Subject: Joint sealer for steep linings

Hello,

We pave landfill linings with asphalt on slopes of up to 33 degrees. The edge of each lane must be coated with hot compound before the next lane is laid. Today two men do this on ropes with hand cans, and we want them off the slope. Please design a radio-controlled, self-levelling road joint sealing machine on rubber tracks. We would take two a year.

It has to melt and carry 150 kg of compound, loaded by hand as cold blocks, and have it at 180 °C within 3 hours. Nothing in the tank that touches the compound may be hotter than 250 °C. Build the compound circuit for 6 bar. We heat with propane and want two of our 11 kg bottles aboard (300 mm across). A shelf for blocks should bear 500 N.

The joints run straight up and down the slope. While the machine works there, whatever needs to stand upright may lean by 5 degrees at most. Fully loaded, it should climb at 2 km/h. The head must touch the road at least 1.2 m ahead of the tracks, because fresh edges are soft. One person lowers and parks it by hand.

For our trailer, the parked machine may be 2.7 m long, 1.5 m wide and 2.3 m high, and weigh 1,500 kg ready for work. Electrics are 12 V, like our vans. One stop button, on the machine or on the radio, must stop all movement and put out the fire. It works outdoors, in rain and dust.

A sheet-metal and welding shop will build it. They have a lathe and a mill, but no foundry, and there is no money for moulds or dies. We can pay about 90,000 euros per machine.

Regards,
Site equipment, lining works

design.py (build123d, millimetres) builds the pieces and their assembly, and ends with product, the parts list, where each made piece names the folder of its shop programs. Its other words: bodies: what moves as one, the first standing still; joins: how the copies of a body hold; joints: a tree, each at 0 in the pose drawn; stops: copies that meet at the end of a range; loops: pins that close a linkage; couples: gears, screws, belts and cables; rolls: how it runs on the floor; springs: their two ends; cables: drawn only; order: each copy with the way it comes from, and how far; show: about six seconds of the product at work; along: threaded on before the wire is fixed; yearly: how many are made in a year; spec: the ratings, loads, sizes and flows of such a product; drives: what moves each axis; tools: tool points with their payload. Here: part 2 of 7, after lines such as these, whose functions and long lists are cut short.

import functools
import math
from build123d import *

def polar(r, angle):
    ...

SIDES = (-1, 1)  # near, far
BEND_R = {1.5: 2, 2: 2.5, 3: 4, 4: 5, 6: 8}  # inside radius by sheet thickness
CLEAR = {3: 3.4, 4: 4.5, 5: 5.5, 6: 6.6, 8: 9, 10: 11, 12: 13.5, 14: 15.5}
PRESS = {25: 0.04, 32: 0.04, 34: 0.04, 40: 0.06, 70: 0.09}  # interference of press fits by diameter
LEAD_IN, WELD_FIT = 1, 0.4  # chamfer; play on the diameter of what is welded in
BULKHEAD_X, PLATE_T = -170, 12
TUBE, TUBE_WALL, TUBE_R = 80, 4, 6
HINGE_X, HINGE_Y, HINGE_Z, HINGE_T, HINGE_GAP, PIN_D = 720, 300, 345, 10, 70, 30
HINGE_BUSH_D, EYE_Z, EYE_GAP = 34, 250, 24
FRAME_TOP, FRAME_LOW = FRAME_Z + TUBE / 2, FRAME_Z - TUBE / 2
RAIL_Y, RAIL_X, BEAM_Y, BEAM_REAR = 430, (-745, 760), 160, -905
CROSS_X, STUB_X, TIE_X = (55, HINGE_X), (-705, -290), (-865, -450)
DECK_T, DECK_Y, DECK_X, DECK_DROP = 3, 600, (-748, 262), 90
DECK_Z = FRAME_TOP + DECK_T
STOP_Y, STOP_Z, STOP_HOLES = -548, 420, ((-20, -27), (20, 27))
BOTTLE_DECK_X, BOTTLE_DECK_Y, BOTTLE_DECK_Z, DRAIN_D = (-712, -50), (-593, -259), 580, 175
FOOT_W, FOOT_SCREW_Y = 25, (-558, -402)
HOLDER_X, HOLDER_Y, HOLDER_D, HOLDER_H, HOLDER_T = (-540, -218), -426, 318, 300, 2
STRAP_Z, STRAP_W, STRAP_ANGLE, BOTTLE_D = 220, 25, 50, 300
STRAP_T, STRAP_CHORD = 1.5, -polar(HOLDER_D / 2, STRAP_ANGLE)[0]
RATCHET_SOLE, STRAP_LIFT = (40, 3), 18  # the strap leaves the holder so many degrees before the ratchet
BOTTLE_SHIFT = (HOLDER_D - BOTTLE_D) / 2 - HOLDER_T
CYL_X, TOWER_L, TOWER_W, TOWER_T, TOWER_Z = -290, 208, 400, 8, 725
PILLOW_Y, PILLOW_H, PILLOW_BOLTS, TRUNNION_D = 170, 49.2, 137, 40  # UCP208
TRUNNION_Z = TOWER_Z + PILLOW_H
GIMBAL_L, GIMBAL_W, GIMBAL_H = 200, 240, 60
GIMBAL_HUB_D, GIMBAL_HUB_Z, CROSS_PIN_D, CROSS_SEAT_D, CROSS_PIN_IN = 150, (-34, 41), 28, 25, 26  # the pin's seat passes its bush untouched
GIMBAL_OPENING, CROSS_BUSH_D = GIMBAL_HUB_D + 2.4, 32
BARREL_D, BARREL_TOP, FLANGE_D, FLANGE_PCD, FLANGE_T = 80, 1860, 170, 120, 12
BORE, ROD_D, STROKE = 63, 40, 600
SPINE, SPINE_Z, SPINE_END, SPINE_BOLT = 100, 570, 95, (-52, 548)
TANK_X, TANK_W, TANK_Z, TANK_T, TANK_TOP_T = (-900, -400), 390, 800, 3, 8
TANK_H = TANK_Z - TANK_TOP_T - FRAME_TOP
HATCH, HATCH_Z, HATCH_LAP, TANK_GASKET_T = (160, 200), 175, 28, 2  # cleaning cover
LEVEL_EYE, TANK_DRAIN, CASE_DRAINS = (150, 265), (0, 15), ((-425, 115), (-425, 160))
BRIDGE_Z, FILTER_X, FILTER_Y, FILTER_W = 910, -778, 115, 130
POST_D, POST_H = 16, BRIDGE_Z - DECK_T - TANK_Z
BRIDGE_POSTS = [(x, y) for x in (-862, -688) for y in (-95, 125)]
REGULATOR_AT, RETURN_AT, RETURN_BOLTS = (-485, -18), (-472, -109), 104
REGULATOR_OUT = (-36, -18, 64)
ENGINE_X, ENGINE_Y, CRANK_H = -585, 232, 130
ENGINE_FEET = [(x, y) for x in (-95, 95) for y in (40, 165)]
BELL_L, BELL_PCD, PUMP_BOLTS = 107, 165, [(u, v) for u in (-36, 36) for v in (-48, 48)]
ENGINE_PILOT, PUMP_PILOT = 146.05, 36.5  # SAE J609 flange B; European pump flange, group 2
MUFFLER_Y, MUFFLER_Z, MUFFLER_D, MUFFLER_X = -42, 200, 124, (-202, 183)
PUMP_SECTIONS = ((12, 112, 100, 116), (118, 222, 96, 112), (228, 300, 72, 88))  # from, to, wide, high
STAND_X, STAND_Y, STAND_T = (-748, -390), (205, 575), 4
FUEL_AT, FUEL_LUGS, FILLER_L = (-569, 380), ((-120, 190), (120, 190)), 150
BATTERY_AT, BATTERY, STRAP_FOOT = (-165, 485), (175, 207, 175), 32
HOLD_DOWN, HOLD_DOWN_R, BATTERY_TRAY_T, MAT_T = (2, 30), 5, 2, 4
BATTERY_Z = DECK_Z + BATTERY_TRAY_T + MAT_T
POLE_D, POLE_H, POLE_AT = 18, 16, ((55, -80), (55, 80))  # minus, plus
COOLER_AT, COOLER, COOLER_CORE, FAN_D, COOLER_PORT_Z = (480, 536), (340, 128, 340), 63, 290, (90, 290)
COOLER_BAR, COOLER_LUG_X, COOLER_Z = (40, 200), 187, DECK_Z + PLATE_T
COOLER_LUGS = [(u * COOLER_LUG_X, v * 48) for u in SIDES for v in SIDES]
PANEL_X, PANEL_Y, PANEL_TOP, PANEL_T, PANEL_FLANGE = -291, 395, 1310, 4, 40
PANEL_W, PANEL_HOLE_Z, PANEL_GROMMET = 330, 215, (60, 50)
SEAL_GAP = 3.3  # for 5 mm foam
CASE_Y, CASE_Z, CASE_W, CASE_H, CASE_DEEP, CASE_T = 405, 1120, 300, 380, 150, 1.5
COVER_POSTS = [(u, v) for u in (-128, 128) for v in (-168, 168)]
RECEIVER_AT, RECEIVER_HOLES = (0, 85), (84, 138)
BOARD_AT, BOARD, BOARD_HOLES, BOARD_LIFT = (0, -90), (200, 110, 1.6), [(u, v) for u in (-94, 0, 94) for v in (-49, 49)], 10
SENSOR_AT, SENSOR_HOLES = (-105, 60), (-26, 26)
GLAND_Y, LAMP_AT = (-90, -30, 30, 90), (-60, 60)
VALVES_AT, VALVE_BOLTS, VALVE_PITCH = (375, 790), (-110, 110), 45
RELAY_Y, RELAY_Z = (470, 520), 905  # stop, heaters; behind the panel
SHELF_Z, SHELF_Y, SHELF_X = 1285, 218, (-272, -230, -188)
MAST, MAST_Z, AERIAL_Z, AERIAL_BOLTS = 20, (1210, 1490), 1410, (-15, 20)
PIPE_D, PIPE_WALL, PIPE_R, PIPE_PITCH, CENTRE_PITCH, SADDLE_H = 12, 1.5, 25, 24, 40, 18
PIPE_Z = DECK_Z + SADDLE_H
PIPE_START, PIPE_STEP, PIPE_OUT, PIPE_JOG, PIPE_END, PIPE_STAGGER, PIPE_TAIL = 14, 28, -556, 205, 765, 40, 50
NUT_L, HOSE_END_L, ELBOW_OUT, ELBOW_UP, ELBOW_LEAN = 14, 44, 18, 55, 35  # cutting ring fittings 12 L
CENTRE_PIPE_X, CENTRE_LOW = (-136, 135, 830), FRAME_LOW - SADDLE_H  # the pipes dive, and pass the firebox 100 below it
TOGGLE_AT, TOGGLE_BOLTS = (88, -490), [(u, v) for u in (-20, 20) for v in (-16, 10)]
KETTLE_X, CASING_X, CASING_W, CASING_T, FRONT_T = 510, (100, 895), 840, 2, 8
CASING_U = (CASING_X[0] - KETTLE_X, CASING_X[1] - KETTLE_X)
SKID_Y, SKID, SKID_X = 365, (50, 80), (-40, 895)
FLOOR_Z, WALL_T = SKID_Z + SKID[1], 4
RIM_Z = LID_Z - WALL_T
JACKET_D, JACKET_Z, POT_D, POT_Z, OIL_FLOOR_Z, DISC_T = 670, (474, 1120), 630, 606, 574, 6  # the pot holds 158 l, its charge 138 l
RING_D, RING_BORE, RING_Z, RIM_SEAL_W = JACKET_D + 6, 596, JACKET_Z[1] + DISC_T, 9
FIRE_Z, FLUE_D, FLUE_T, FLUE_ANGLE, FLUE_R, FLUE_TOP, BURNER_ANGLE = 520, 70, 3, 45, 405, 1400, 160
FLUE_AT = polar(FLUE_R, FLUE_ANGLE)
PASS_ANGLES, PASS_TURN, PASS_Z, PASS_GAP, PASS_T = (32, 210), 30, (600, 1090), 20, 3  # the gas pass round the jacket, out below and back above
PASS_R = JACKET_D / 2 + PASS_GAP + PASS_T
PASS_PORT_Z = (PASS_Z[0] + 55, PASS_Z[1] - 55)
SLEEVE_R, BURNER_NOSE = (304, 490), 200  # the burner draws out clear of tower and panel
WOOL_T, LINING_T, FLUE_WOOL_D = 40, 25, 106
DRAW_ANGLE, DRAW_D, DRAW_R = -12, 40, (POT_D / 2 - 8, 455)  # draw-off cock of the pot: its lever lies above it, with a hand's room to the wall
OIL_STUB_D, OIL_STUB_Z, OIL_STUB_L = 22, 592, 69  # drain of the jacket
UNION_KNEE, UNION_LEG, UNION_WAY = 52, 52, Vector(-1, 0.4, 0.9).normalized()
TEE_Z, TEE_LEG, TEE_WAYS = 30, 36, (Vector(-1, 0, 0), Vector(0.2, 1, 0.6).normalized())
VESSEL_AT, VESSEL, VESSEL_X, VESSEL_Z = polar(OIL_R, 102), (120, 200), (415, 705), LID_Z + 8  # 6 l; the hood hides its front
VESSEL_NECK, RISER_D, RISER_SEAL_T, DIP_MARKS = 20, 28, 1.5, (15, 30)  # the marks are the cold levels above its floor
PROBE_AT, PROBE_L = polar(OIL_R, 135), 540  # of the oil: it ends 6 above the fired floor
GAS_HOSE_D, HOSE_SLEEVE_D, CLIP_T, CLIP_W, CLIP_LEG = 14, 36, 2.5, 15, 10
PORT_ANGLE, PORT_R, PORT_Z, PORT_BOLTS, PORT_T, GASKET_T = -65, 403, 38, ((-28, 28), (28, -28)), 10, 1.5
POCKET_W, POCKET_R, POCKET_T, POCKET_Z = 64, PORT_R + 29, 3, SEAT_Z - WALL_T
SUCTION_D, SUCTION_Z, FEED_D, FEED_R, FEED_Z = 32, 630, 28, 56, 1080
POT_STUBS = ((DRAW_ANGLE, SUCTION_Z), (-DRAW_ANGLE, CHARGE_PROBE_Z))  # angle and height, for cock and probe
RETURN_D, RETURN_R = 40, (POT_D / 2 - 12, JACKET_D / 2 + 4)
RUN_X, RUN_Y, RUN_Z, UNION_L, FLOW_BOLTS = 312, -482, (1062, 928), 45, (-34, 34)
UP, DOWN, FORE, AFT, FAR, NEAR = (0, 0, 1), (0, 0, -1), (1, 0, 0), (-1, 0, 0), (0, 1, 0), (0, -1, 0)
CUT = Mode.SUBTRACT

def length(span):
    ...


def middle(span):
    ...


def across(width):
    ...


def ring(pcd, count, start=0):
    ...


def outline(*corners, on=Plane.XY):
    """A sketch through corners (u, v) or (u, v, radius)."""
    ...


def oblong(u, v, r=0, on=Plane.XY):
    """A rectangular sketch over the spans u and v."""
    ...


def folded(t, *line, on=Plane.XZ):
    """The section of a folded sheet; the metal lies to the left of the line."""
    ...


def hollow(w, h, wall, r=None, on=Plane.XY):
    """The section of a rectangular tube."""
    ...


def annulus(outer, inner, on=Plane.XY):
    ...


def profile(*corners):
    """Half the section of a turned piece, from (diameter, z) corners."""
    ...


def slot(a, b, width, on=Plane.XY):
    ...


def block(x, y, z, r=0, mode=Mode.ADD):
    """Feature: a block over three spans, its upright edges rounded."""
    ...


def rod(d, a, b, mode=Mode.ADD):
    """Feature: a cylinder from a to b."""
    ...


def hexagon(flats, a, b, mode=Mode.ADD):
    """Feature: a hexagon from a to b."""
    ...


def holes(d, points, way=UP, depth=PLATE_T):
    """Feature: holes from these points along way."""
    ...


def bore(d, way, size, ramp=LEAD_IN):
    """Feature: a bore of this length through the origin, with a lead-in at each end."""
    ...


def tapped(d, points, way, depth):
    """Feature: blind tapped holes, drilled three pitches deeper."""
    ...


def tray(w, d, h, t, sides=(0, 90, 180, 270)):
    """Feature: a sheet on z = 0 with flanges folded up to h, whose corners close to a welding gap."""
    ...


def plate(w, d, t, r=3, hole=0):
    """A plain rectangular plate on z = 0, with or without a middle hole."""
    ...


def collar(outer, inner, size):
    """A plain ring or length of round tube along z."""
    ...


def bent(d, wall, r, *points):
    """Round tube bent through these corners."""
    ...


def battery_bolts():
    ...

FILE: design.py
def make_bottle_deck():
    """Folded as a tray; it is fitted upside down."""
    with BuildPart() as deck:
        tray(length(BOTTLE_DECK_X), length(BOTTLE_DECK_Y), BOTTLE_DECK_Z - DECK_Z, DECK_T)
        holes(DRAIN_D, [(x - middle(BOTTLE_DECK_X), 0) for x in HOLDER_X])
    return deck.part


def make_deck_foot():
    with BuildPart() as foot:
        block(across(FOOT_W), (BOTTLE_DECK_Y[0], TUBE / 2 - RAIL_Y), (0, DECK_T), 3)
        holes(CLEAR[6], [(0, y) for y in FOOT_SCREW_Y])
    return foot.part


def make_bottle_holder():
    with BuildPart() as holder:
        extrude(annulus(HOLDER_D, HOLDER_D - 2 * HOLDER_T), amount=HOLDER_H)
        for side in SIDES:  # slots for the strap
            way = (*polar(1, side * STRAP_ANGLE - 90), 0)
            extrude(oblong(across(STRAP_W + 10), across(16), 3, on=Plane((0, 0, STRAP_Z), x_dir=UP, z_dir=way)), amount=HOLDER_D, mode=CUT)
    return holder.part


def make_gas_bottle():
    with BuildPart() as bottle:  # 11 kg propane
        revolve(profile((0, 12), (200, 12), (200, 0), (250, 0), (250, 25), (BOTTLE_D, 60, 40), (BOTTLE_D, 480, 105), (56, 505), (50, 520), (0, 520)))
        carry = Rot(0, 0, 155)
        extrude(carry * outline((-62, 455), (-62, 560, 22), (62, 560, 22), (62, 455), (40, 455), (40, 536, 10), (-40, 536, 10), (-40, 455), on=Plane.YZ.offset(92)), amount=30)  # handle
        extrude(carry * outline((-55, 440), (-55, 500, 12), (55, 500, 12), (55, 440), on=Plane.YZ.offset(-112)), amount=8)  # data plate
    return bottle.part


def make_bottle_valve():
    with BuildPart() as valve:
        revolve(profile((0, 520), (34, 520), (34, 535), (24, 538), (24, 572), (42, 576), (42, 590), (14, 592), (0, 592)))
        rod(21.8, (0, 0, 552), (*polar(48, 30), 552))  # W 21.8 x 1/14 left hand
    return valve.part


def make_outlet_cap():
    with BuildPart() as cap:
        revolve(profile((21.8, -10), (28, -10), (28, 8, 3), (0, 8), (0, 0), (21.8, 0)))
    return cap.part


def strap_sector(r):
    with BuildSketch() as sector:
        Circle(r)
        Polygon((0, 0), polar(2 * r, -90 - STRAP_ANGLE), (0, -2 * r), polar(2 * r, STRAP_ANGLE - 90), align=None, mode=Mode.INTERSECT)
    return sector.sketch


def make_bottle_strap():
    """Outside the holder in front, through its slots, and round the bottle behind."""
    with BuildPart() as strap:
        with BuildSketch() as band:
            add(strap_sector(HOLDER_D / 2))
            sole = [(side * RATCHET_SOLE[0] / 2, -HOLDER_D / 2 - RATCHET_SOLE[1]) for side in SIDES]
            Polygon((0, 0), polar(HOLDER_D / 2, -90 - STRAP_LIFT), *sole, polar(HOLDER_D / 2, STRAP_LIFT - 90), align=None)
            with Locations((0, -BOTTLE_SHIFT)):
                Circle(BOTTLE_D / 2)
            inside = band.sketch
            offset(amount=STRAP_T)
            add(inside, mode=CUT)
        extrude(amount=STRAP_W / 2, both=True)
    return strap.part


def make_spare_strap():
    """Drawn tight across the empty holder."""
    with BuildPart() as strap:
        with BuildSketch() as band:
            Circle(HOLDER_D / 2)
            with Locations((0, STRAP_CHORD)):
                Rectangle(HOLDER_D, HOLDER_D, align=(Align.CENTER, Align.MIN), mode=CUT)
            inside = band.sketch
            offset(amount=STRAP_T)
            add(inside, mode=CUT)
        extrude(amount=STRAP_W / 2, both=True)
    return strap.part


def make_ratchet():  # bought
    """The strap runs through it, between the sole (from y = 0) and the spindle."""
    with BuildPart() as ratchet:
        block((-45, 25), (-24, RATCHET_SOLE[1]), across(STRAP_W + 8), 3)
        block((-45, 25), (-24, RATCHET_SOLE[1]), across(STRAP_W + 1), mode=CUT)
        block(across(RATCHET_SOLE[0]), (0, RATCHET_SOLE[1]), across(STRAP_W + 8))
        rod(14, (-10, -7 - STRAP_T, -STRAP_W / 2 - 6), (-10, -7 - STRAP_T, STRAP_W / 2 + 6))
        block((10, 70), (-28, -20), across(STRAP_W + 8), 3)  # handle
    return ratchet.part


def make_stop_base():
    with BuildPart() as base:
        block(across(68), across(68), (0, 27), 5)
        holes(4, STOP_HOLES, UP, 10)
        holes(12, [(0, 0)], UP, 20)
    return base.part


def make_stop_lid():
    with BuildPart() as lid:
        block(across(68), across(68), (27, 53), 5)
        fillet(lid.edges().group_by(Axis.Z)[-1], 2)
    return lid.part


def make_stop_head():
    with BuildPart() as head:
        revolve(profile((0, 53), (30, 53), (30, 62), (70, 62), (70, 88, 20), (0, 94)))
    return head.part


def pipe_corners(k):
    """The k-th of the three pipes on the near deck, from the outer one inward; the ends are staggered for the spanner."""
    step = (k - 1) * PIPE_PITCH
    x, y, jog = PIPE_START + (k - 1) * PIPE_STEP, PIPE_OUT + step, PIPE_JOG - step
    return [(x, y + PIPE_TAIL, 0), (x, y, 0), (jog, y, 0), (jog, step - RAIL_Y, 0), (PIPE_END + k * PIPE_STAGGER, step - RAIL_Y, 0)]


def centre_corners():
    rear, dive, front = CENTRE_PIPE_X
    return [(rear, 0, 0), (dive, 0, 0), (dive, 0, CENTRE_LOW - PIPE_Z), (front, 0, CENTRE_LOW - PIPE_Z)]


def make_outer_pipe():
    return bent(PIPE_D, PIPE_WALL, PIPE_R, *pipe_corners(0))


def make_middle_pipe():
    return bent(PIPE_D, PIPE_WALL, PIPE_R, *pipe_corners(1))


def make_inner_pipe():
    return bent(PIPE_D, PIPE_WALL, PIPE_R, *pipe_corners(2))


def make_centre_pipe():
    return bent(PIPE_D, PIPE_WALL, PIPE_R, *centre_corners())


def clamp_bolts(pitch):
    return [(0, side * pitch / 2) for side in SIDES]


@functools.cache
def make_clamp_half(pitch, hole):
    """Half of a clamp for three pipes, whose axes lie in z = 0."""
    with BuildPart() as half:
        block(across(28), across(2 * pitch + 2 * PIPE_D), (0, SADDLE_H), 3)
        holes(PIPE_D, [(-14, k * pitch, 0) for k in (-1, 0, 1)], FORE, 28)
        holes(hole, clamp_bolts(pitch), UP, SADDLE_H)
    return half.part


def hose_end(start, way):
    """Feature: the swivel nut and ferrule of a hose, from start along way."""
    at = lambda far: Vector(start) + Vector(way) * far
    hexagon(22, at(0), at(NUT_L))
    rod(19, at(NUT_L), at(NUT_L + 20))


def pipe_nut():
    """Feature: the nut and cutting ring on a pipe that ends at z = 0."""
    hexagon(22, (0, 0, -NUT_L), (0, 0, 0))
    holes(PIPE_D, [(0, 0)], DOWN, NUT_L)


@functools.cache
def make_pipe_coupling():
    with BuildPart() as coupling:
        pipe_nut()
        hexagon(19, (0, 0, 0), (0, 0, 10))
        hose_end((0, 0, 10), UP)
        holes(9, [(0, 0)], UP, HOSE_END_L)
    return coupling.part


def make_pipe_elbow():
    """The hose leaves along x."""
    with BuildPart() as elbow:
        pipe_nut()
        rod(17, (0, 0, 0), (0, 0, ELBOW_OUT))
        block((-9, ELBOW_UP - NUT_L - 20), across(18), (ELBOW_OUT - 9, ELBOW_OUT + 9), 3)
        hose_end((ELBOW_UP - NUT_L - 20, 0, ELBOW_OUT), FORE)
        holes(9, [(0, 0)], UP, ELBOW_OUT + 5)
        holes(8, [(0, 0, ELBOW_OUT)], FORE, ELBOW_UP)
    return elbow.part


def make_toggle_clamp():  # bought
    """Steadies the kettle on its near skid; drawn shut, with the arm toward +y."""
    reach, seat = -TOGGLE_AT[1] - SKID_Y, FLOOR_Z - DECK_Z
    with BuildPart() as clamp:
        block(across(62), across(56), (0, 4), 4)
        extrude(outline((-26, 0), (26, 0), (26, seat + 30, 8), (-5, seat + 45, 8), on=Plane.YZ), amount=7, both=True)
        block(across(14), (0, reach + 12), (seat + 18, seat + 34))
        rod(8, (0, reach, seat), (0, reach, seat + 50))
        rod(20, (0, reach, seat), (0, reach, seat + 10))
        block(across(8), (8, 26), (seat + 30, seat + 110))
        holes(CLEAR[6], TOGGLE_BOLTS, UP, 4)
    return clamp.part


def make_toggle_grip():
    seat = FLOOR_Z - DECK_Z
    with BuildPart() as grip:
        block(across(22), (3, 31), (seat + 110, seat + 230), 9)
        fillet(grip.edges().group_by(Axis.Z)[-1], 7)
    return grip.part


# ---------------------------------------------------------------- levelling cylinder and gimbal

def make_tower_wall():
    high, arch = TOWER_Z - PLATE_T - FRAME_TOP, SPINE_Z - SPINE / 2 - 12 - FRAME_TOP
    with BuildPart() as wall:
        extrude(outline((-TOWER_W / 2, 0), (-60, 0), (-60, arch, 25), (60, arch, 25), (60, 0), (TOWER_W / 2, 0), (TOWER_W / 2, high), (-TOWER_W / 2, high)), amount=TOWER_T)
        holes(70, [(side * 125, high / 2) for side in SIDES])
    return wall.part


def make_tower_top():
    with BuildPart() as top:
        block(across(TOWER_L), across(70), (0, PLATE_T), 3)
        holes(12, [(side * PILLOW_BOLTS / 2, 0) for side in SIDES])
    return top.part


def make_spine():
    start = CYL_X + TOWER_L / 2
    with BuildPart() as spine:
        extrude(hollow(SPINE, SPINE, TUBE_WALL), amount=SPINE_END - start)
        holes(12, [(-SPINE / 2, SPINE_BOLT[1] - SPINE_Z, SPINE_BOLT[0] - start)], FORE, TUBE_WALL)  # for an earth clamp; the bolt only blanks it
    return spine.part


def make_spine_foot():
    return plate(SPINE - 12, SPINE_Z - SPINE / 2 - DECK_Z, TOWER_T, r=0)


def make_pillow_housing():
    """UCP208 with its insert's outer ring; the shaft lies along y."""
    with BuildPart() as housing:
        block(across(184), across(54), (0, 18), 16)
        extrude(outline((-55, 9), (55, 9), (49, 98, 46), (-49, 98, 46), on=Plane.XZ), amount=17.5, both=True)
        rod(7, (0, 0, 90), (0, 0, 106))  # grease nipple
        holes(51.9, [(0, -30, PILLOW_H)], FAR, 60)
        for side in SIDES:
            extrude(slot((side * PILLOW_BOLTS / 2 - 2, 0), (side * PILLOW_BOLTS / 2 + 2, 0), 15), amount=18, mode=CUT)
            holes(76, [(0, side * 10.5, PILLOW_H)], (0, side, 0), 7)
    return housing.part


def make_pillow_ring():
    with BuildPart() as inner:
        extrude(annulus(51.8, TRUNNION_D, on=Plane.XZ.shift_origin((0, 0, PILLOW_H)).offset(-19)), amount=49.2)
    return inner.part


def make_gimbal_block():
    with BuildPart() as gimbal:
        block(across(GIMBAL_L), across(GIMBAL_W), across(GIMBAL_H))
        holes(GIMBAL_OPENING, [(0, 0, -GIMBAL_H / 2)], UP, GIMBAL_H)
        bore(CROSS_BUSH_D, FORE, GIMBAL_L)  # H7 for the cross pivot's bushes
        bore(TRUNNION_D, FAR, GIMBAL_W)
    return gimbal.part


def make_trunnion():
    """z = 0 is its shoulder on the gimbal block."""
    neck = PILLOW_Y - 19 - GIMBAL_W / 2
    with BuildPart() as stub:
        revolve(profile((0, -35), (TRUNNION_D - 2, -35), (TRUNNION_D + PRESS[TRUNNION_D], -33), (TRUNNION_D + PRESS[TRUNNION_D], 0), (50, 0), (50, neck), (TRUNNION_D, neck), (TRUNNION_D, neck + 51), (TRUNNION_D - 2, neck + 52), (0, neck + 52)))
    return stub.part


def make_gimbal_hub():
    low, top = GIMBAL_HUB_Z
    with BuildPart() as hub:
        revolve(profile((BARREL_D + 0.3, low), (GIMBAL_HUB_D, low), (GIMBAL_HUB_D, top), (BARREL_D + 2.3, top), (BARREL_D + 0.3, top - LEAD_IN)))
        tapped(10, [(*p, top) for p in ring(FLANGE_PCD, 6)], DOWN, 16)
        for side in SIDES:
            holes(CROSS_SEAT_D, [(side * GIMBAL_HUB_D / 2, 0, 0)], (-side, 0, 0), GIMBAL_HUB_D / 2)
    return hub.part


def make_cross_pin():
    size = GIMBAL_L / 2 - GIMBAL_HUB_D / 2 + CROSS_PIN_IN
    seat, journal = CROSS_SEAT_D + PRESS[CROSS_SEAT_D], CROSS_PIN_D - 0.04
    with BuildPart() as pin:
        revolve(profile((0, 0), (CROSS_SEAT_D - 2, 0), (seat, 2), (seat, CROSS_PIN_IN), (journal, CROSS_PIN_IN + 4), (journal, size - LEAD_IN), (CROSS_PIN_D - 2, size), (0, size)))
    return pin.part


def make_cylinder_barrel():
    """Origin on the gimbal's centre."""
    seat, top, gland = GIMBAL_HUB_Z[1], BARREL_TOP - TRUNNION_Z, 10
    with BuildPart() as barrel:
        revolve(profile((ROD_D + 0.1, -75), (BARREL_D - 4, -75), (BARREL_D, -73), (BARREL_D, seat), (FLANGE_D, seat), (FLANGE_D, seat + FLANGE_T), (BARREL_D + 12, seat + FLANGE_T), (BARREL_D + 12, seat + 34), (BARREL_D, seat + 40),
                        (BARREL_D, top - 22), (BARREL_D + 6, top - 20), (BARREL_D + 6, top - 2), (BARREL_D + 2, top), (0, top), (0, top - 25), (BORE, top - 25), (BORE, gland + STROKE + 66), (BORE - 8, gland + STROKE + 66), (BORE - 8, gland + STROKE + 61),
                        (BORE, gland + STROKE + 61), (BORE, gland), (ROD_D + 0.1, gland)))
        for side in SIDES:
            block(across(FLANGE_D), sorted((side * 76, side * FLANGE_D)), (seat, seat + FLANGE_T), mode=CUT)
            hexagon(17, (0, side * 62, seat + FLANGE_T), (0, side * 62, seat + FLANGE_T + 12))  # load-holding valve cartridges
            rod(18, (0, 36, seat + 90 + 20 * side), (0, 62, seat + 90 + 20 * side))  # ports
        holes(CLEAR[10], [(*p, seat) for p in ring(FLANGE_PCD, 6)], UP, FLANGE_T)
    return barrel.part


def make_cylinder_rod():
    eye, piston = EYE_Z - TRUNNION_Z, 10 + STROKE
    with BuildPart() as ram:
        rod(ROD_D, (0, 0, eye + 50), (0, 0, piston))
        rod(BORE - 0.1, (0, 0, piston), (0, 0, piston + 60))
        extrude(outline((-35, eye - 35, 34), (35, eye - 35, 34), (35, eye + 15, 20), (17, eye + 50), (-17, eye + 50), (-35, eye + 15, 20), on=Plane.XZ), amount=9, both=True)
        rod(36, (0, 0.2 - EYE_GAP / 2, eye), (0, EYE_GAP / 2 - 0.2, eye))  # inner ring of the GE 30 spherical bearing
        holes(PIN_D, [(0, -EYE_GAP, eye)], FAR, 2 * EYE_GAP)
    return ram.part


# ---------------------------------------------------------------- oil tank, engine and pumps

def make_tank_tub():
    with BuildPart() as tub:
        extrude(folded(TANK_T, (-TANK_W / 2, TANK_H), (-TANK_W / 2, 0), (TANK_W / 2, 0), (TANK_W / 2, TANK_H), on=Plane.YZ), amount=length(TANK_X))
    return tub.part


def tank_end(t):
    """Feature: a plate that closes the tub."""
    half = TANK_W / 2 - TANK_T
    extrude(outline((-half, TANK_T, BEND_R[TANK_T]), (half, TANK_T, BEND_R[TANK_T]), (half, TANK_H), (-half, TANK_H)), amount=t)


def make_tank_end():
    with BuildPart() as end:
        tank_end(TANK_T)
    return end.part


def hatch_bolts():
    return [(u * (HATCH[0] + HATCH_LAP) / 2, v * (HATCH[1] + HATCH_LAP) / 2) for u in (-1, 0, 1) for v in (-1, 0, 1) if u or v]


def make_tank_back():
    with BuildPart() as back:
        tank_end(TANK_TOP_T)
        block(across(HATCH[0]), (HATCH_Z - HATCH[1] / 2, HATCH_Z + HATCH[1] / 2), (0, TANK_TOP_T), 20, CUT)
        holes(6, [(u, HATCH_Z + v) for u, v in hatch_bolts()])
        holes(20, [LEVEL_EYE])  # M20 x 1.5
        holes(14, [TANK_DRAIN])  # M14 x 1.5
    return back.part


def hatch_face(t):
    """Feature: the outline and screw holes of the cleaning cover."""
    block(across(HATCH[0] + 2 * HATCH_LAP), across(HATCH[1] + 2 * HATCH_LAP), (0, t), HATCH_LAP / 2)
    holes(CLEAR[6], hatch_bolts())


def make_tank_cover():
    with BuildPart() as cover:
        hatch_face(DISC_T)
    return cover.part


def make_tank_gasket():
    with BuildPart() as gasket:
        hatch_face(TANK_GASKET_T)
        block(across(HATCH[0]), across(HATCH[1]), (0, TANK_GASKET_T), 20, CUT)
    return gasket.part


def make_level_eye():
    with BuildPart() as eye:
        rod(20, (0, 0, -9), (0, 0, 0))
        hexagon(27, (0, 0, 0), (0, 0, 8))
        holes(16, [(0, 0, 8)], DOWN, 2)
    return eye.part


def make_drain_elbow():
    """The hose leaves along x."""
    with BuildPart() as elbow:
        rod(18, (0, 0, -10), (0, 0, 0))
        hexagon(22, (0, 0, 0), (0, 0, 8))
        block(across(18), across(18), (8, 34), 3)
        hose_end((9, 0, 24), FORE)
        holes(9, [(0, 0, -10)], UP, 39)
        holes(8, [(0, 0, 24)], FORE, HOSE_END_L)
    return elbow.part


def filter_bolts():
    return [(FILTER_X + u * (FILTER_W / 2 + 10), side * (FILTER_Y + 45)) for side in SIDES for u in SIDES]


def return_bolts():
    return [(RETURN_AT[0] + u, RETURN_AT[1] + v) for u, v in ring(RETURN_BOLTS, 3, 90)]


def make_tank_top():
    with BuildPart() as top:
        block(TANK_X, across(TANK_W), (0, TANK_TOP_T), 3)
        holes(52, [(FILTER_X, side * FILTER_Y) for side in SIDES])
        holes(25, [(FILTER_X, 0)])
        holes(72, [RETURN_AT])
        holes(6, filter_bolts() + return_bolts())
        holes(18, CASE_DRAINS)  # M18 x 1.5
    return top.part


def make_post():
    with BuildPart() as post:
        Cylinder(POST_D / 2, POST_H, align=(Align.CENTER, Align.CENTER, Align.MIN))
        tapped(6, [(0, 0, POST_H)], DOWN, 14)
    return post.part


def make_filler_neck():
    with BuildPart() as neck:
        extrude(annulus(35, 25), amount=POST_H - 10)
        holes(27, [(0, 0, POST_H - 10)], DOWN, 18)  # M27 x 2
    return neck.part


def make_filler_cap():
    with BuildPart() as cap:
        revolve(profile((0, -14), (27, -14), (27, 0), (62, 0), (62, 30, 8), (30, 36), (26, 33), (0, 33)))
    return cap.part


def make_filter_bridge():
    """z = 0 is its top."""
    rear, leg, half = TANK_X[0], FILTER_X - FILTER_W / 2 - 3, FILTER_W / 2 + 3
    with BuildPart() as bridge:
        drop = TANK_Z + 1 - BRIDGE_Z
        extrude(folded(DECK_T, (TANK_W / 2 + 20, drop), (TANK_W / 2 + 20, 0), (-TANK_W / 2, 0), (-TANK_W / 2, drop), on=Plane.YZ.offset(rear)), amount=leg - rear)
        extrude(outline((leg, -112), (-668, -112, 4), (-668, -72, 4), (-705, -72, 10), (-705, 102, 10), (-668, 102, 4), (-668, 148, 4), (leg, 148), on=Plane.XY.offset(-DECK_T)), amount=DECK_T)
        for side in SIDES:
            extrude(slot((FILTER_X, side * (FILTER_Y + 3)), (FILTER_X, side * TANK_W), 2 * half, on=Plane.XY.offset(-DECK_T)), amount=DECK_T, mode=CUT)
        holes(84, [(FILTER_X, 0)], DOWN)
        holes(CLEAR[6], BRIDGE_POSTS, DOWN)
    return bridge.part


def make_suction_filter():
    """Its flat side faces -y."""
    half = FILTER_W / 2
    with BuildPart() as housing:
        extrude(outline((-half, -62, 4), (half, -62, 4), (half, 60, 60), (-half, 60, 60)), amount=98)
        fillet(housing.edges().group_by(Axis.Z)[-1], 3)
        block(across(FILTER_W + 36), (-57, -33), (0, 8), 6)
        rod(50, (0, 0, -200), (0, 0, 0))
        holes(CLEAR[6], [(u * (half + 10), -45) for u in SIDES], UP, 8)
    return housing.part


def make_return_filter_head():
    with BuildPart() as head:
        revolve(profile((0, -190), (70, -190, 12), (70, 0), (90, 0), (90, 45), (0, 45)))
        for point in ring(RETURN_BOLTS, 3, 90):
            rod(24, (*point, 0), (*point, 10))
        holes(CLEAR[6], ring(RETURN_BOLTS, 3, 90), UP, 10)
        holes(12, [(*p, 10) for p in ring(RETURN_BOLTS, 3, 90)], UP, 40)
        rod(14, (0, 0, 26), (0, -62, 26))
        rod(26, (0, 0, 25), (*polar(62, 40), 25))
    return head.part


def make_return_filter_cap():
    with BuildPart() as cap:
        revolve(profile((0, 45), (82, 45), (82, 62, 5), (0, 66)))
        hexagon(27, (0, 0, 60), (0, 0, 76))
        rod(48, (0, -62, 26), (0, -88, 26))  # clogging gauge
        rod(10, (0, -36, 52), (0, -70, 44))
    return cap.part


def make_stand_wall():
    with BuildPart() as wall:
        block(across(length(STAND_Y)), (0, TANK_Z - TANK_TOP_T - DECK_Z), (0, STAND_T))
        block(across(length(STAND_Y) - 130), (70, TANK_Z - TANK_TOP_T - DECK_Z - 60), (0, STAND_T), 30, CUT)
    return wall.part


def make_engine_plate():
    with BuildPart() as deck:
        block((STAND_X[0] - 8 - ENGINE_X, STAND_X[1] + 8 - ENGINE_X), (TANK_W / 2 - ENGINE_Y, STAND_Y[1] - ENGINE_Y), (0, TANK_TOP_T), 5)
        holes(CLEAR[10], ENGINE_FEET)
    return deck.part

def make_engine_block():  # bought
    """Vanguard V-twin; origin on the crankshaft in the drive face, flywheel toward +y."""
    with BuildPart() as engine:
        extrude(outline((-115, -CRANK_H), (115, -CRANK_H), (115, 60, 30), (50, 105, 20), (-50, 105, 20), (-115, 60, 30), on=Plane.XZ), amount=-205)
        for side in SIDES:
            bank = Plane((0, 125 + side * 10, 0), x_dir=(1, 0, -side), z_dir=(side, 0, 1))
            extrude(oblong(across(84), across(84), 30, on=bank), amount=205)
            for high in range(128, 200, 12):  # cooling fins
                extrude(oblong(across(116), across(116), 18, on=bank.offset(high)), amount=4)
            extrude(oblong(across(112), across(122), 14, on=bank.offset(200)), amount=34)
            extrude(oblong(across(96), across(110), 22, on=bank.offset(234)), amount=26, taper=10)  # valve cover
            rod(34, (0, 110, 165), (side * 125, 110, 165))  # inlet manifold
        block(across(70), (70, 175), (100, 200), 10)  # carburettor
        rod(80, (0, 150, 190), (0, 150, 228))
        rod(8, (-45, 60, 205), (50, 82, 205))  # governor link
        rod(10, (-20, 70, 100), (-20, 66, 208))
        rod(76, (115, 70, -55), (165, 70, -55))  # oil filter
        rod(72, (-145, 60, -45), (-145, 200, -45))  # starter
        holes(25.6, [(0, 0, 0)], FAR, 190)
        holes(ENGINE_PILOT, [(0, 0, 0)], FAR, 4)
        rod(14, (-100, 30, -60), (-185, 30, 140))  # dipstick tube
        holes(10, [(*p, -CRANK_H) for p in ENGINE_FEET], UP, 24)
        holes(8, [(u, 0, v) for u, v in ring(BELL_PCD, 4, 45)], FAR, 20)
    return engine.part


def make_engine_cowl():  # bought
    with BuildPart() as cowl:
        extrude(outline((-150, -125, 90), (150, -125, 90), (185, 130, 40), (110, 205, 30), (-110, 205, 30), (-185, 130, 40), on=Plane.XZ.offset(-205)), amount=-85)
        fillet(cowl.edges().group_by(Axis.Y)[-1], 18)
        rod(190, (0, 280, 0), (0, 322, 0))  # recoil starter
        block((-190, -150), (225, 275), (125, 205), 8)  # fuel pump
        block((40, 120), (280, 302), (105, 160), 4)  # key switch
        rod(20, (80, 302, 132), (80, 312, 132))
    return cowl.part


def make_air_cleaner():
    with BuildPart() as cleaner:
        block(across(262), (72, 324), (228, 300), 55)
        fillet(cleaner.edges().group_by(Axis.Z)[-1], 30)
        block(across(270), (68, 328), (228, 240), 58)
        block(across(136), (140, 278), (298, 300), 10, CUT)  # recess of the type plate
        for side in SIDES:  # clips
            block(sorted((side * 112, side * 140)), (190, 208), (232, 286), 3)
    return cleaner.part


def make_oil_cap():
    with BuildPart() as cap:
        bank = Plane((0, 160, 0), x_dir=(1, 0, 1), z_dir=(-1, 0, 1))
        extrude(outline(*ring(38, 10), on=bank.offset(260).shift_origin(bank.offset(260).origin + Vector(0, -25, 0))), amount=16)
    return cap.part


def make_dipstick():
    with BuildPart() as grip:
        rod(20, (0, 0, 0), (0, 0, 12))
        with Locations(Location((0, 0, 27), (90, 0, 0))):
            Torus(15, 4)
    return grip.part


def make_muffler():
    with BuildPart() as muffler:
        rod(MUFFLER_D, (MUFFLER_X[0], MUFFLER_Y, MUFFLER_Z), (MUFFLER_X[1], MUFFLER_Y, MUFFLER_Z))
        fillet(muffler.edges().filter_by(GeomType.CIRCLE), 10)
        for side in SIDES:
            rod(28, (side * 153, MUFFLER_Y, 153), (side * 153, 64 + side * 10, 153))
        rod(30, (MUFFLER_X[0] - 14, MUFFLER_Y, MUFFLER_Z - 20), (MUFFLER_X[0] + 10, MUFFLER_Y, MUFFLER_Z - 20))
    return muffler.part


def make_muffler_guard():
    hoop = [(MUFFLER_Y + u, MUFFLER_Z + v) for u, v in ((72, 25), (45, 80), (-50, 80), (-98, 22), (-104, -35))]
    first, pitch, count, wire = -218, 28, 16, 4
    with BuildPart() as guard:
        for k in range(count):
            for a, b in zip(hoop, hoop[1:]):
                rod(wire, (first + k * pitch, *a), (first + k * pitch, *b))
        for point in hoop:
            rod(wire + 1.5, (first - 4, *point), (first + (count - 1) * pitch + 4, *point))
        for x in (first, first + (count - 1) * pitch):  # end wires
            for a, b in ((hoop[0], hoop[3]), (hoop[1], hoop[4])):
                rod(wire - 1, (x, *a), (x, *b))
        for x in (first + 4.5 * pitch, first + 10.5 * pitch):  # clips to the muffler
            block((x - 16, x + 16), (MUFFLER_Y - 12, MUFFLER_Y + 12), (MUFFLER_Z + MUFFLER_D / 2, MUFFLER_Z + 83))
            hexagon(10, (x, MUFFLER_Y, MUFFLER_Z + 83), (x, MUFFLER_Y, MUFFLER_Z + 88))
    return guard.part


def keyed(d, a, b, key, key_from=0, mode=Mode.ADD):
    """Feature: a shaft end with its key, or a bore with its keyway; the key stands on the side that key points to."""
    rod(d, a, b, mode)
    way = Vector(b) - Vector(a)
    extrude(oblong((0, 0.6 * d), across(0.25 * d), on=Plane(a, x_dir=key, z_dir=way).offset(key_from)), amount=way.length - key_from, mode=mode)


def make_crankshaft():
    with BuildPart() as shaft:
        keyed(25.4, (0, 189, 0), (0, -62, 0), UP, 205)
    return shaft.part


def make_bell_housing():
    """Centred in the engine's pilot; it centres the pump by that of the pump."""
    spigot, seat = ENGINE_PILOT - 0.05, PUMP_PILOT + 0.04
    with BuildPart() as bell:
        revolve(profile((100, -3), (spigot, -3), (spigot, 0), (190, 0), (190, 12), (124, 12), (112, BELL_L - 14), (140, BELL_L - 14), (140, BELL_L), (seat, BELL_L), (seat, BELL_L - 7), (64, BELL_L - 7), (64, BELL_L - 14), (92, BELL_L - 14)))
        holes(CLEAR[8], ring(BELL_PCD, 4, 45))
        holes(8, [(*p, BELL_L) for p in PUMP_BOLTS], DOWN, 14)
    return bell.part


def shaft_coupling(d, size, first, second):
    """A flexible coupling along z, in one piece, simplified; first and second are the shafts' diameters."""
    with BuildPart() as coupling:
        revolve(profile((0, 0), (d, 0), (d, size / 2 - 7), (d - 4, size / 2 - 7), (d - 4, size / 2 + 7), (d, size / 2 + 7), (d, size), (0, size)))
        keyed(first, (0, 0, 0), (0, 0, size / 2), FAR, mode=CUT)
        keyed(second, (0, 0, size), (0, 0, size / 2), FAR, mode=CUT)
        holes(6, [(0, 0, 12)], FORE, d / 2)  # set screw
    return coupling.part


def make_pump_stack():  # bought
    """Three gear pump sections along z from the flange, with their straight port fittings."""
    with BuildPart() as pump:
        block(across(96), across(120), (0, 12), 10)
        rod(PUMP_PILOT, (0, 0, -5), (0, 0, 0))
        for start, stop, wide, high in PUMP_SECTIONS:
            extrude(outline((-wide / 2, -0.3 * high), (-0.22 * wide, -high / 2), (0.22 * wide, -high / 2), (wide / 2, -0.3 * high), (wide / 2, 0.3 * high), (0.22 * wide, high / 2), (-0.22 * wide, high / 2), (-wide / 2, 0.3 * high), on=Plane.XY.offset(start)), amount=stop - start)
            block(across(wide - 10), across(high - 36), (stop, stop + 6), 8)
            port = stop - 22
            for side in SIDES:
                hexagon(30 if side < 0 else 24, (side * wide / 2, 0, port), (side * (wide / 2 + 20), 0, port))
                rod(26 if side < 0 else 16, (0, 0, port), (side * (wide / 2 + (28 if side < 0 else 45)), 0, port))
        for u, v in ring(56, 4, 45):  # tie bolts
            rod(12, (u, v, 300), (u, v, 314))
        holes(CLEAR[8], PUMP_BOLTS)
        holes(15, [(*p, 12) for p in PUMP_BOLTS], UP, 215)
        holes(18.1, [(0, 0, -5)], UP, 285)
        holes(36.2, [(0, 0, stop - 35.1) for start, stop, *size in PUMP_SECTIONS], UP, 14.2)
    return pump.part


def make_pump_shaft():
    with BuildPart() as shaft:
        keyed(18, (0, 0, 279), (0, 0, -42), FAR, 292)
        for start, stop, *size in PUMP_SECTIONS:  # driving gears
            rod(36, (0, 0, stop - 35), (0, 0, stop - 21))
    return shaft.part


def make_gas_regulator():  # bought
    with BuildPart() as regulator:  # parked on its post; for work it goes on the bottle's valve
        revolve(profile((0, -12), (6, -12), (6, 0), (22, 0), (22, 22), (56, 26), (56, 44), (34, 54), (26, 72), (0, 72)))
        rod(18, (0, -38, 32), (0, 38, 32))
        hexagon(26, (0, -38, 32), (0, -26, 32))
        rod(GAS_HOSE_D, (0, 0, 32), REGULATOR_OUT)
        rod(24, (-28, 0, 28), (-28, 0, -15))  # coil of the shut-off valve
    return regulator.part


def make_fuel_tank():
    with BuildPart() as tank:  # 15 litres
        block(across(320), across(330), (0, 170), 30)
        fillet(tank.edges().group_by(Axis.Z)[-1], 20)
        neck = Plane((0, 110, 135), z_dir=(0, 1, 1))  # the filler leans out past the engine plate
        rod(50, neck.origin, neck.offset(FILLER_L).origin)
        rod(70, neck.offset(FILLER_L).origin, neck.offset(FILLER_L + 24).origin)
        rod(14, (-100, 120, 160), (-100, 120, 185))
        for u, v in FUEL_LUGS:
            block((u - 20, u + 20), (v - 40, v + 15), (0, 8), 8)
        holes(CLEAR[8], FUEL_LUGS)
    return tank.part


def make_battery():
    with BuildPart() as battery:
        block(across(BATTERY[0]), across(BATTERY[1]), (0, BATTERY[2]), 6)
        fillet(battery.edges().group_by(Axis.Z)[0], 3)
        for pole in POLE_AT:
            rod(POLE_D, (*pole, BATTERY[2]), (*pole, BATTERY[2] + POLE_H))
    return battery.part


def make_master_switch():
    """Clamped on the plus pole; the starter's stud and the fused outlets follow the switch."""
    with BuildPart() as switch:
        rod(32, (0, 0, 0), (0, 0, POLE_H))
        block((-80, -12), across(36), (0, 30), 4)
        rod(34, (-42, 0, 30), (-42, 0, 38))
        block((-46, -38), across(34), (38, 52), 3)  # knob
        rod(8, (-70, 0, 30), (-70, 0, 44))  # stud
        for side in SIDES:
            block((-24, -14), sorted((side * 2, side * 16)), (30, 44), 2)  # fuses
        holes(POLE_D, [(0, 0)], UP, POLE_H)
    return switch.part


def make_oil_cooler():
    """In the return line; the fan blows to the far side, the ports look aft."""
    wide, deep, high = COOLER
    core = (-deep / 2, COOLER_CORE - deep / 2)
    with BuildPart() as cooler:
        block(across(wide), core, (0, high), 4)
        block(across(wide - 20), (core[1], core[1] + 20), (10, high - 10))
        rod(FAN_D, (0, core[1], high / 2), (0, deep / 2, high / 2))
        block(across(2 * COOLER_LUG_X + 30), across(deep), (0, WALL_T), 8)
        for z in COOLER_PORT_Z:
            hexagon(32, (-wide / 2, middle(core), z), (-wide / 2 - 22, middle(core), z))
        holes(CLEAR[8], COOLER_LUGS, UP, WALL_T)
    return cooler.part


def make_cooler_bar():
    """Stands out from the far rail; origin under the cooler's middle."""
    wide, size = COOLER_BAR
    with BuildPart() as bar:
        block(across(wide), (COOLER[1] / 2 - size, COOLER[1] / 2), (0, PLATE_T), 5)
        holes(8, [(0, v) for u, v in COOLER_LUGS if u > 0])
    return bar.part


def make_battery_tray():
    with BuildPart() as pan:
        tray(BATTERY[0] + 5, BATTERY[1] + 5, 25, BATTERY_TRAY_T)
    return pan.part


def make_battery_mat():
    return plate(BATTERY[0] - 10, BATTERY[1] - 10, MAT_T)  # as squeezed


def hold_down_corners():
    """The middle line of the strap over the battery."""
    half, low = BATTERY[0] / 2 + 6, HOLD_DOWN[0] / 2
    side = [(half, 0, BATTERY_Z - DECK_Z + BATTERY[2] + low), (half, 0, low), (BATTERY[0] / 2 + STRAP_FOOT, 0, low)]
    return [(-x, y, z) for x, y, z in reversed(side)] + side


def make_battery_strap():
    with BuildPart() as strap:
        with BuildLine() as path:
            FilletPolyline(*hold_down_corners(), radius=HOLD_DOWN_R)
        sweep(oblong(across(HOLD_DOWN[0]), across(HOLD_DOWN[1]), on=Plane(hold_down_corners()[0], x_dir=UP, z_dir=FORE)), path=path.wire())
        holes(CLEAR[6], [(x - BATTERY_AT[0], 0) for x, y in battery_bolts()])
    return strap.part


# ---------------------------------------------------------------- enclosure, valves and aerial

def receiver_bolts():
    return [(RECEIVER_AT[0] + u * RECEIVER_HOLES[0] / 2, RECEIVER_AT[1] + v * RECEIVER_HOLES[1] / 2) for u in SIDES for v in SIDES]


def board_posts():
    return [(BOARD_AT[0] + u, BOARD_AT[1] + v) for u, v in BOARD_HOLES]


def sensor_bolts():
    return [(SENSOR_AT[0], SENSOR_AT[1] + v) for v in SENSOR_HOLES]


def make_panel():
    """The upright channel that carries enclosure and valves; its face is x = 0."""
    inside = lambda points: [(0, CASE_Y - PANEL_Y + u, CASE_Z - DECK_Z + v) for u, v in points]
    with BuildPart() as panel:
        extrude(folded(PANEL_T, (-PANEL_FLANGE, -PANEL_W / 2), (0, -PANEL_W / 2), (0, PANEL_W / 2), (-PANEL_FLANGE, PANEL_W / 2), on=Plane.XY), amount=PANEL_TOP - DECK_Z)
        holes(CLEAR[6], inside(receiver_bolts()), AFT)
        holes(3, inside(board_posts()), AFT)
        holes(4, inside(sensor_bolts()), AFT)
        holes(CLEAR[8], [(0, VALVES_AT[0] - PANEL_Y + u, VALVES_AT[1] - DECK_Z) for u in VALVE_BOLTS], AFT)
        holes(PANEL_GROMMET[0], [(0, 0, PANEL_HOLE_Z)], AFT)  # engine cables
        holes(5, [(0, y - PANEL_Y, RELAY_Z - DECK_Z) for y in RELAY_Y], AFT)
    return panel.part


def make_enclosure():
    with BuildPart() as case:
        tray(CASE_W, CASE_H, CASE_DEEP, CASE_T)
        holes(CLEAR[6], receiver_bolts())
        holes(CLEAR[3], board_posts())
        holes(CLEAR[4], sensor_bolts())
        holes(20.5, [(u, -CASE_H / 2, 95) for u in GLAND_Y], FAR, CASE_T)
        holes(20.5, [(40, CASE_H / 2, 85)], NEAR, CASE_T)
    return case.part


def make_cover_post():
    with BuildPart() as post:
        Cylinder(6, CASE_DEEP + SEAL_GAP - CASE_T, align=(Align.CENTER, Align.CENTER, Align.MIN))
        tapped(6, [(0, 0, CASE_DEEP + SEAL_GAP - CASE_T)], DOWN, 14)
    return post.part


def make_enclosure_cover():
    with BuildPart() as cover:
        tray(CASE_W + 9, CASE_H + 9, 16, CASE_T)
        holes(CLEAR[6], COVER_POSTS)
        holes(16.5, [(-LAMP_AT[0], LAMP_AT[1])])
    return cover.part


def make_cover_seal():
    with BuildPart() as seal:  # foam, as squeezed
        block(across(CASE_W + 2), across(CASE_H + 2), (0, SEAL_GAP), 2)
        block(across(CASE_W - 16), across(CASE_H - 16), (0, SEAL_GAP), 2, CUT)
    return seal.part


def make_controller_board():
    with BuildPart() as board:
        block(across(BOARD[0]), across(BOARD[1]), (0, BOARD[2]))
        holes(3.2, BOARD_HOLES)
    return board.part


def make_standoff():
    with BuildPart() as standoff:
        hexagon(5.5, (0, 0, 0), (0, 0, BOARD_LIFT))
        rod(3, (0, 0, -6), (0, 0, 0))
        holes(3, [(0, 0, BOARD_LIFT)], DOWN, 7)
    return standoff.part


def make_receiver():
    with BuildPart() as receiver:
        block(across(132), across(113), (0, 54), 6)
        rod(26, (0, 0, 54), (0, 0, 57))
        for u in SIDES:
            for v in SIDES:
                block((u * 42 - 14, u * 42 + 14), sorted((v * 50, v * 78)), (0, 14), 8)
            rod(24, (66, u * 22, 28), (76, u * 22, 28))  # CN1 and CN2
            rod(16, (u * 16, 56, 30), (u * 16, 74, 30))  # aerial sockets
        holes(CLEAR[6], [(u - RECEIVER_AT[0], v - RECEIVER_AT[1]) for u, v in receiver_bolts()], UP, 14)
    return receiver.part


def make_inclinometer():
    with BuildPart() as sensor:
        block(across(36), across(66), (0, 6), 5)
        block(across(36), across(38), (0, 24), 4)
        rod(12, (0, 0, 24), (0, 0, 36))
        holes(CLEAR[4], [(0, v) for v in SENSOR_HOLES])
    return sensor.part


def make_relay():
    """Origin in the hole of its tab."""
    with BuildPart() as relay:
        block(across(16), (-12, 8), (0, 3), 3)
        block(across(32), (-58, -10), (0, 32), 3)
        holes(CLEAR[5], [(0, 0)])
    return relay.part


def make_cable_gland():
    with BuildPart() as gland:
        revolve(profile((13, -10), (20, -10), (20, 0), (20, 10), (24, 10), (24, 22), (18, 28), (13, 28)))
        hexagon(24, (0, 0, 0), (0, 0, 5))
        holes(13, [(0, 0)], UP, 5)
    return gland.part


def make_grommet(hole, inside):
    """For a wall of WALL_T under z = 0."""
    with BuildPart() as grommet:
        revolve(profile((inside, -WALL_T), (hole, -WALL_T), (hole, 0), (hole + 6, 0), (hole + 6, 2, 1), (inside, 2)))
    return grommet.part


def make_valve_bank():  # bought
    """Inlet and five spool sections along x; the back is z = 0, the ports point to +y and -y."""
    with BuildPart() as bank:
        for k in range(6):
            x = (k - 2.5) * VALVE_PITCH
            block((x - VALVE_PITCH / 2 + 1, x + VALVE_PITCH / 2 - 1), across(100), (0, 95), 3)
            for side in SIDES:
                rod(36, (x, side * 26, 95), (x, side * 26, 165))  # coils
                block((x - 13, x + 13), (side * 26 - 13, side * 26 + 13), (165, 190), 3)  # plugs
                for high in (28, 70):
                    hexagon(20, (x, side * 50, high), (x, side * 66, high))
        block(across(5 * VALVE_PITCH), across(90), (0, 88))
        holes(8, [(u, 0) for u in VALVE_BOLTS], UP, 18)
    return bank.part


def make_hose_shelf():
    with BuildPart() as shelf:
        block((PANEL_X + 2, SHELF_X[-1] + 18), (-22, CASE_Y - CASE_W / 2 - SHELF_Y), (0, WALL_T))
        holes(18.5, [(x, 0) for x in SHELF_X])
    return shelf.part


def make_mast():
    with BuildPart() as mast:
        extrude(hollow(MAST, MAST, 2), amount=length(MAST_Z))
        holes(CLEAR[5], [(MAST / 2, 0, AERIAL_Z - MAST_Z[0] + v) for v in AERIAL_BOLTS], AFT, MAST)
    return mast.part


def make_aerial():
    with BuildPart() as aerial:  # its back is x = 0
        block((-36, 0), across(44), (-45, 45), 6)
        rod(14, (-20, 0, 45), (-20, 0, 70))
        rod(9, (-20, 0, 70), (-20, 0, 115))
        holes(5, [(0, 0, v) for v in AERIAL_BOLTS], AFT, 14)
    return aerial.part


# ---------------------------------------------------------------- hydraulic fittings, 12 L with M18 x 1.5

def union_body(size):
    """Feature: a male end under z = 0, a hexagon, and a swivel nut that ends at size."""
    rod(18, (0, 0, -10), (0, 0, 0))
    hexagon(22, (0, 0, 0), (0, 0, 9))
    rod(17, (0, 0, 9), (0, 0, size - 17))
    hexagon(24, (0, 0, size - 17), (0, 0, size))


def make_union():
    with BuildPart() as union:
        union_body(UNION_L)
        holes(18, [(0, 0, UNION_L)], DOWN, 11)
        holes(9, [(0, 0, -10)], UP, UNION_L)
    return union.part


def make_tee():
    with BuildPart() as tee:
        union_body(UNION_L)
        rod(15, (0, 0, 18), (22, 0, 18))
        hexagon(19, (16, 0, 18), (30, 0, 18))
        holes(18, [(0, 0, UNION_L)], DOWN, 11)
        holes(9, [(0, 0, -10)], UP, UNION_L)
        holes(9, [(0, 0, 18)], FORE, 30)
    return tee.part


def make_coupler(d, size):
    with BuildPart() as coupler:
        revolve(profile((9, -10), (18, -10), (18, 0), (20, 0), (20, 30), (d, 32), (d, size - 22), (d - 3, size - 20), (d - 3, size - 16), (d, size - 14), (d, size - 2), (d - 3, size), (0, size), (0, size - 10), (9, size - 10)))
        hexagon(27, (0, 0, 4), (0, 0, 24))
    return coupler.part


def make_bulkhead_union():
    with BuildPart() as union:  # with a hose end on each side
        revolve(profile((0, -58), (17, -58), (17, -24), (18, -24), (18, 0), (17, 0), (17, 40), (22, 42), (22, 72), (0, 72)))
        hexagon(24, (0, 0, 0), (0, 0, 9))
        hexagon(24, (0, 0, 18), (0, 0, 36))
        holes(9, [(0, 0, -58)], UP, 130)
    return union.part


def bulkhead_stem(top):
    """Feature: a hose end and an M18 x 1.5 neck under z = 0, a hexagon, and a stem that ends in a knee at top."""
    revolve(profile((0, -58), (17, -58), (17, -24), (18, -24), (18, 0), (15, 0), (15, top), (0, top)))
    hexagon(24, (0, 0, 0), (0, 0, 9))
    with Locations((0, 0, top)):
        Sphere(10)


def make_elbow_union():  # its bore is left out
    knee = Vector(0, 0, UNION_KNEE)
    with BuildPart() as union:
        bulkhead_stem(UNION_KNEE)
        hexagon(24, (0, 0, 18), (0, 0, 36))
        rod(14, knee, knee + UNION_WAY * UNION_LEG)
        rod(23, knee + UNION_WAY * 20, knee + UNION_WAY * UNION_LEG)
    return union.part


def make_gas_tee():  # its bores are left out
    knee = Vector(0, 0, TEE_Z)
    with BuildPart() as tee:
        bulkhead_stem(TEE_Z)
        for way in TEE_WAYS:
            rod(11, knee, knee + way * TEE_LEG)
            hexagon(17, knee + way * 14, knee + way * 26)
    return tee.part


def make_p_clip(d):
    """Origin under its screw; the hose runs along y, on the side of +x."""
    r = d / 2 + CLIP_T
    with BuildPart() as clip:
        block((-CLIP_W / 2, CLIP_LEG + r), across(CLIP_W), (0, CLIP_T))
        rod(2 * r, (CLIP_LEG + r, -CLIP_W / 2, r), (CLIP_LEG + r, CLIP_W / 2, r))
        holes(d, [(CLIP_LEG + r, -CLIP_W / 2, r)], FAR, CLIP_W)
        holes(CLEAR[6], [(0, 0)])
    return clip.part


def make_gauge():
    """63 mm gauge on a stem along z; it looks along x."""
    with BuildPart() as gauge:
        rod(18, (0, 0, -10), (0, 0, 0))
        hexagon(22, (0, 0, 0), (0, 0, 12))
        rod(12, (0, 0, 12), (0, 0, 30))
        rod(63, (-15, 0, 58), (15, 0, 58))
        rod(67, (9, 0, 58), (16, 0, 58))
    return gauge.part


def make_flow_valve():  # bought
    """Flow control for the pump motor; x along the pipe runs, its foot on the casing at +y."""
    drop, foot = length(RUN_Z), -CASING_W / 2 - RUN_Y
    with BuildPart() as valve:
        block(across(44), (-20, foot), across(44))
        block(across(90), (foot - 6, foot), across(30))
        rod(17, (0, 0, 0), (0, 0, drop - 130))
        block(across(44), across(32), (drop - 16, drop + 16))
        for z in (-45, drop + 34, drop - 50, drop - 140):
            hexagon(24, (0, 0, z), (0, 0, z + 18))
        rod(14, (0, 0, 22), (0, 0, 40))
        rod(32, (0, 0, 40), (0, 0, 62))  # knob
        for z in (0, drop):
            for side in SIDES:
                holes(18, [(side * 22, 0, z)], (-side, 0, 0), 11)
            holes(9, [(-22, 0, z)], FORE, 44)
        holes(CLEAR[6], [(u, foot, 0) for u in FLOW_BOLTS], NEAR, 6)
    return valve.part


# ---------------------------------------------------------------- kettle; most pieces have their origin on its axis

def on_kettle(x):
    return x - KETTLE_X


def radially(angle):
    return (*polar(1, angle), 0)


def radial(d, angle, z):
    """Feature: a hole through a shell, from its axis outward."""
    holes(d, [(*polar(POT_D / 4, angle), z)], radially(angle), POT_D / 2)


def make_skid():
    with BuildPart() as skid:
        extrude(hollow(*SKID, TUBE_WALL, on=Plane.YZ), amount=length(SKID_X))
        holes(14, [(x - SKID_X[0], 0, -SKID[1] / 2) for x in CROSS_X], UP, TUBE_WALL)
    return skid.part


def make_skid_foot():
    return plate(70, SKID[0] - 4, PLATE_T, hole=12)


def make_kettle_floor():
    with BuildPart() as floor:
        block(CASING_U, across(CASING_W), (0, WALL_T), 3)
        holes(JACKET_D + WELD_FIT, [(0, 0)])
        holes(FLUE_D + 6, [FLUE_AT])  # the uptake grows freely
    return floor.part


def make_jacket():
    """Firebox below; above it the jacket, full of heat transfer oil up into the vessel: 26 l, which grow by 4.6 l at 220 C."""
    with BuildPart() as jacket:
        extrude(annulus(JACKET_D, JACKET_D - 2 * WALL_T), amount=length(JACKET_Z))
        for d, angle, z in ((FLUE_D, FLUE_ANGLE, FIRE_Z), (FLUE_D, BURNER_ANGLE, FIRE_Z), (RETURN_D, 0, FEED_Z), *[(DRAW_D, *stub) for stub in POT_STUBS], (OIL_STUB_D, -DRAW_ANGLE, OIL_STUB_Z)):
            radial(d + WELD_FIT, angle, z - JACKET_Z[0])
        for z in (SUCTION_Z, POCKET_Z - 32):  # the oil rises through the pocket
            radial(POCKET_W - 12, PORT_ANGLE, z - JACKET_Z[0])
    return jacket.part


def sector(r, angles, z, mode=Mode.ADD):
    """Feature: a part of a ring about the kettle's axis, over three spans."""
    revolve(Rot(0, 0, angles[0]) * oblong(r, z, on=Plane.XZ), revolution_arc=length(angles), mode=mode)


def make_pass_shroud():
    """Leads the fire's gas over 0.5 m2 of the jacket. Of the burner's 12 kW the floor takes 7 and this pass 3; the gas leaves at 350 C."""
    with BuildPart() as shroud:
        sector((PASS_R - PASS_T, PASS_R), PASS_ANGLES, (0, length(PASS_Z)))
        for z in PASS_PORT_Z:
            radial(FLUE_D - 2 * FLUE_T, FLUE_ANGLE, z - PASS_Z[0])
    return shroud.part


def pass_strip(end):
    with BuildPart() as strip:
        sector((JACKET_D / 2, PASS_R - PASS_T), (PASS_ANGLES[0], end), (0, WALL_T))
    return strip.part


def make_pass_rib():
    return pass_strip(PASS_ANGLES[1])


def make_pass_baffle():
    return pass_strip(PASS_ANGLES[1] - PASS_TURN)


def make_pass_end():
    return plate(PASS_GAP + PASS_T, length(PASS_Z), WALL_T, r=0)


def fire_ports(floor):
    """Feature: the ways of burner and flue through a lining that stands at this height."""
    for angle in (FLUE_ANGLE, BURNER_ANGLE):
        holes(FLUE_D + WELD_FIT, [(*polar(SLEEVE_R[1] - BURNER_NOSE - 5, angle), FIRE_Z - floor)], radially(angle), JACKET_D / 4)


def make_fire_board():  # keeps the firebox floor near 80 C
    with BuildPart() as board:
        Cylinder(JACKET_D / 2 - WALL_T, LINING_T, align=(Align.CENTER, Align.CENTER, Align.MIN))
        fire_ports(JACKET_Z[0])
    return board.part


def make_fire_lining():
    inside = JACKET_D - 2 * WALL_T
    with BuildPart() as lining:
        extrude(annulus(inside, inside - 2 * LINING_T), amount=OIL_FLOOR_Z - JACKET_Z[0] - LINING_T)
        fire_ports(JACKET_Z[0] + LINING_T)
    return lining.part


def make_firebox_floor():
    with BuildPart() as floor:
        Cylinder(JACKET_D / 2, WALL_T, align=(Align.CENTER, Align.CENTER, Align.MIN))
        holes(8, [(0, 0)])  # water seeps out here; the board covers it
    return floor.part


def make_jacket_floor():
    with BuildPart() as floor:
        Cylinder(JACKET_D / 2 - WALL_T - WELD_FIT / 2, DISC_T, align=(Align.CENTER, Align.CENTER, Align.MIN))
    return floor.part


def make_pot():
    with BuildPart() as pot:
        extrude(annulus(POT_D, POT_D - 2 * WALL_T), amount=JACKET_Z[1] - POT_Z)
        for d, angle, z in ((SUCTION_D, PORT_ANGLE, SUCTION_Z), *[(DRAW_D, *stub) for stub in POT_STUBS], (RETURN_D, 0, FEED_Z)):
            radial(d + WELD_FIT, angle, z - POT_Z)
    return pot.part


def make_pot_floor():
    with BuildPart() as floor:
        Cylinder(POT_D / 2, DISC_T, align=(Align.CENTER, Align.CENTER, Align.MIN))
    return floor.part


def make_jacket_ring():
    """Closes the jacket, and is the pot's rim."""
    with BuildPart() as top:
        extrude(annulus(RING_D, RING_BORE), amount=DISC_T)
        holes(16, [VESSEL_AT])
        holes(10, [PROBE_AT])  # M10 for the oil probe, which is left out to vent the jacket as it fills
    return top.part


def make_rim_seal():
    return collar(RING_BORE + 2 + 2 * RIM_SEAL_W, RING_BORE + 2, RIM_Z - RING_Z)  # as squeezed


def make_oil_riser():
    return collar(RISER_D, 20, VESSEL_Z - RISER_SEAL_T - RING_Z)  # M20 x 1.5


def make_hollow_screw():
    """Goes in through the vessel's neck and draws the vessel onto the riser; the oil passes through its hexagon."""
    with BuildPart() as screw:
        revolve(profile((0, -18), (18.5, -18), (20, -17.25), (20, 0), (24, 0), (24, 4), (23, 5), (0, 5)))
        hexagon(12, (0, 0, -18), (0, 0, 5), CUT)
    return screw.part
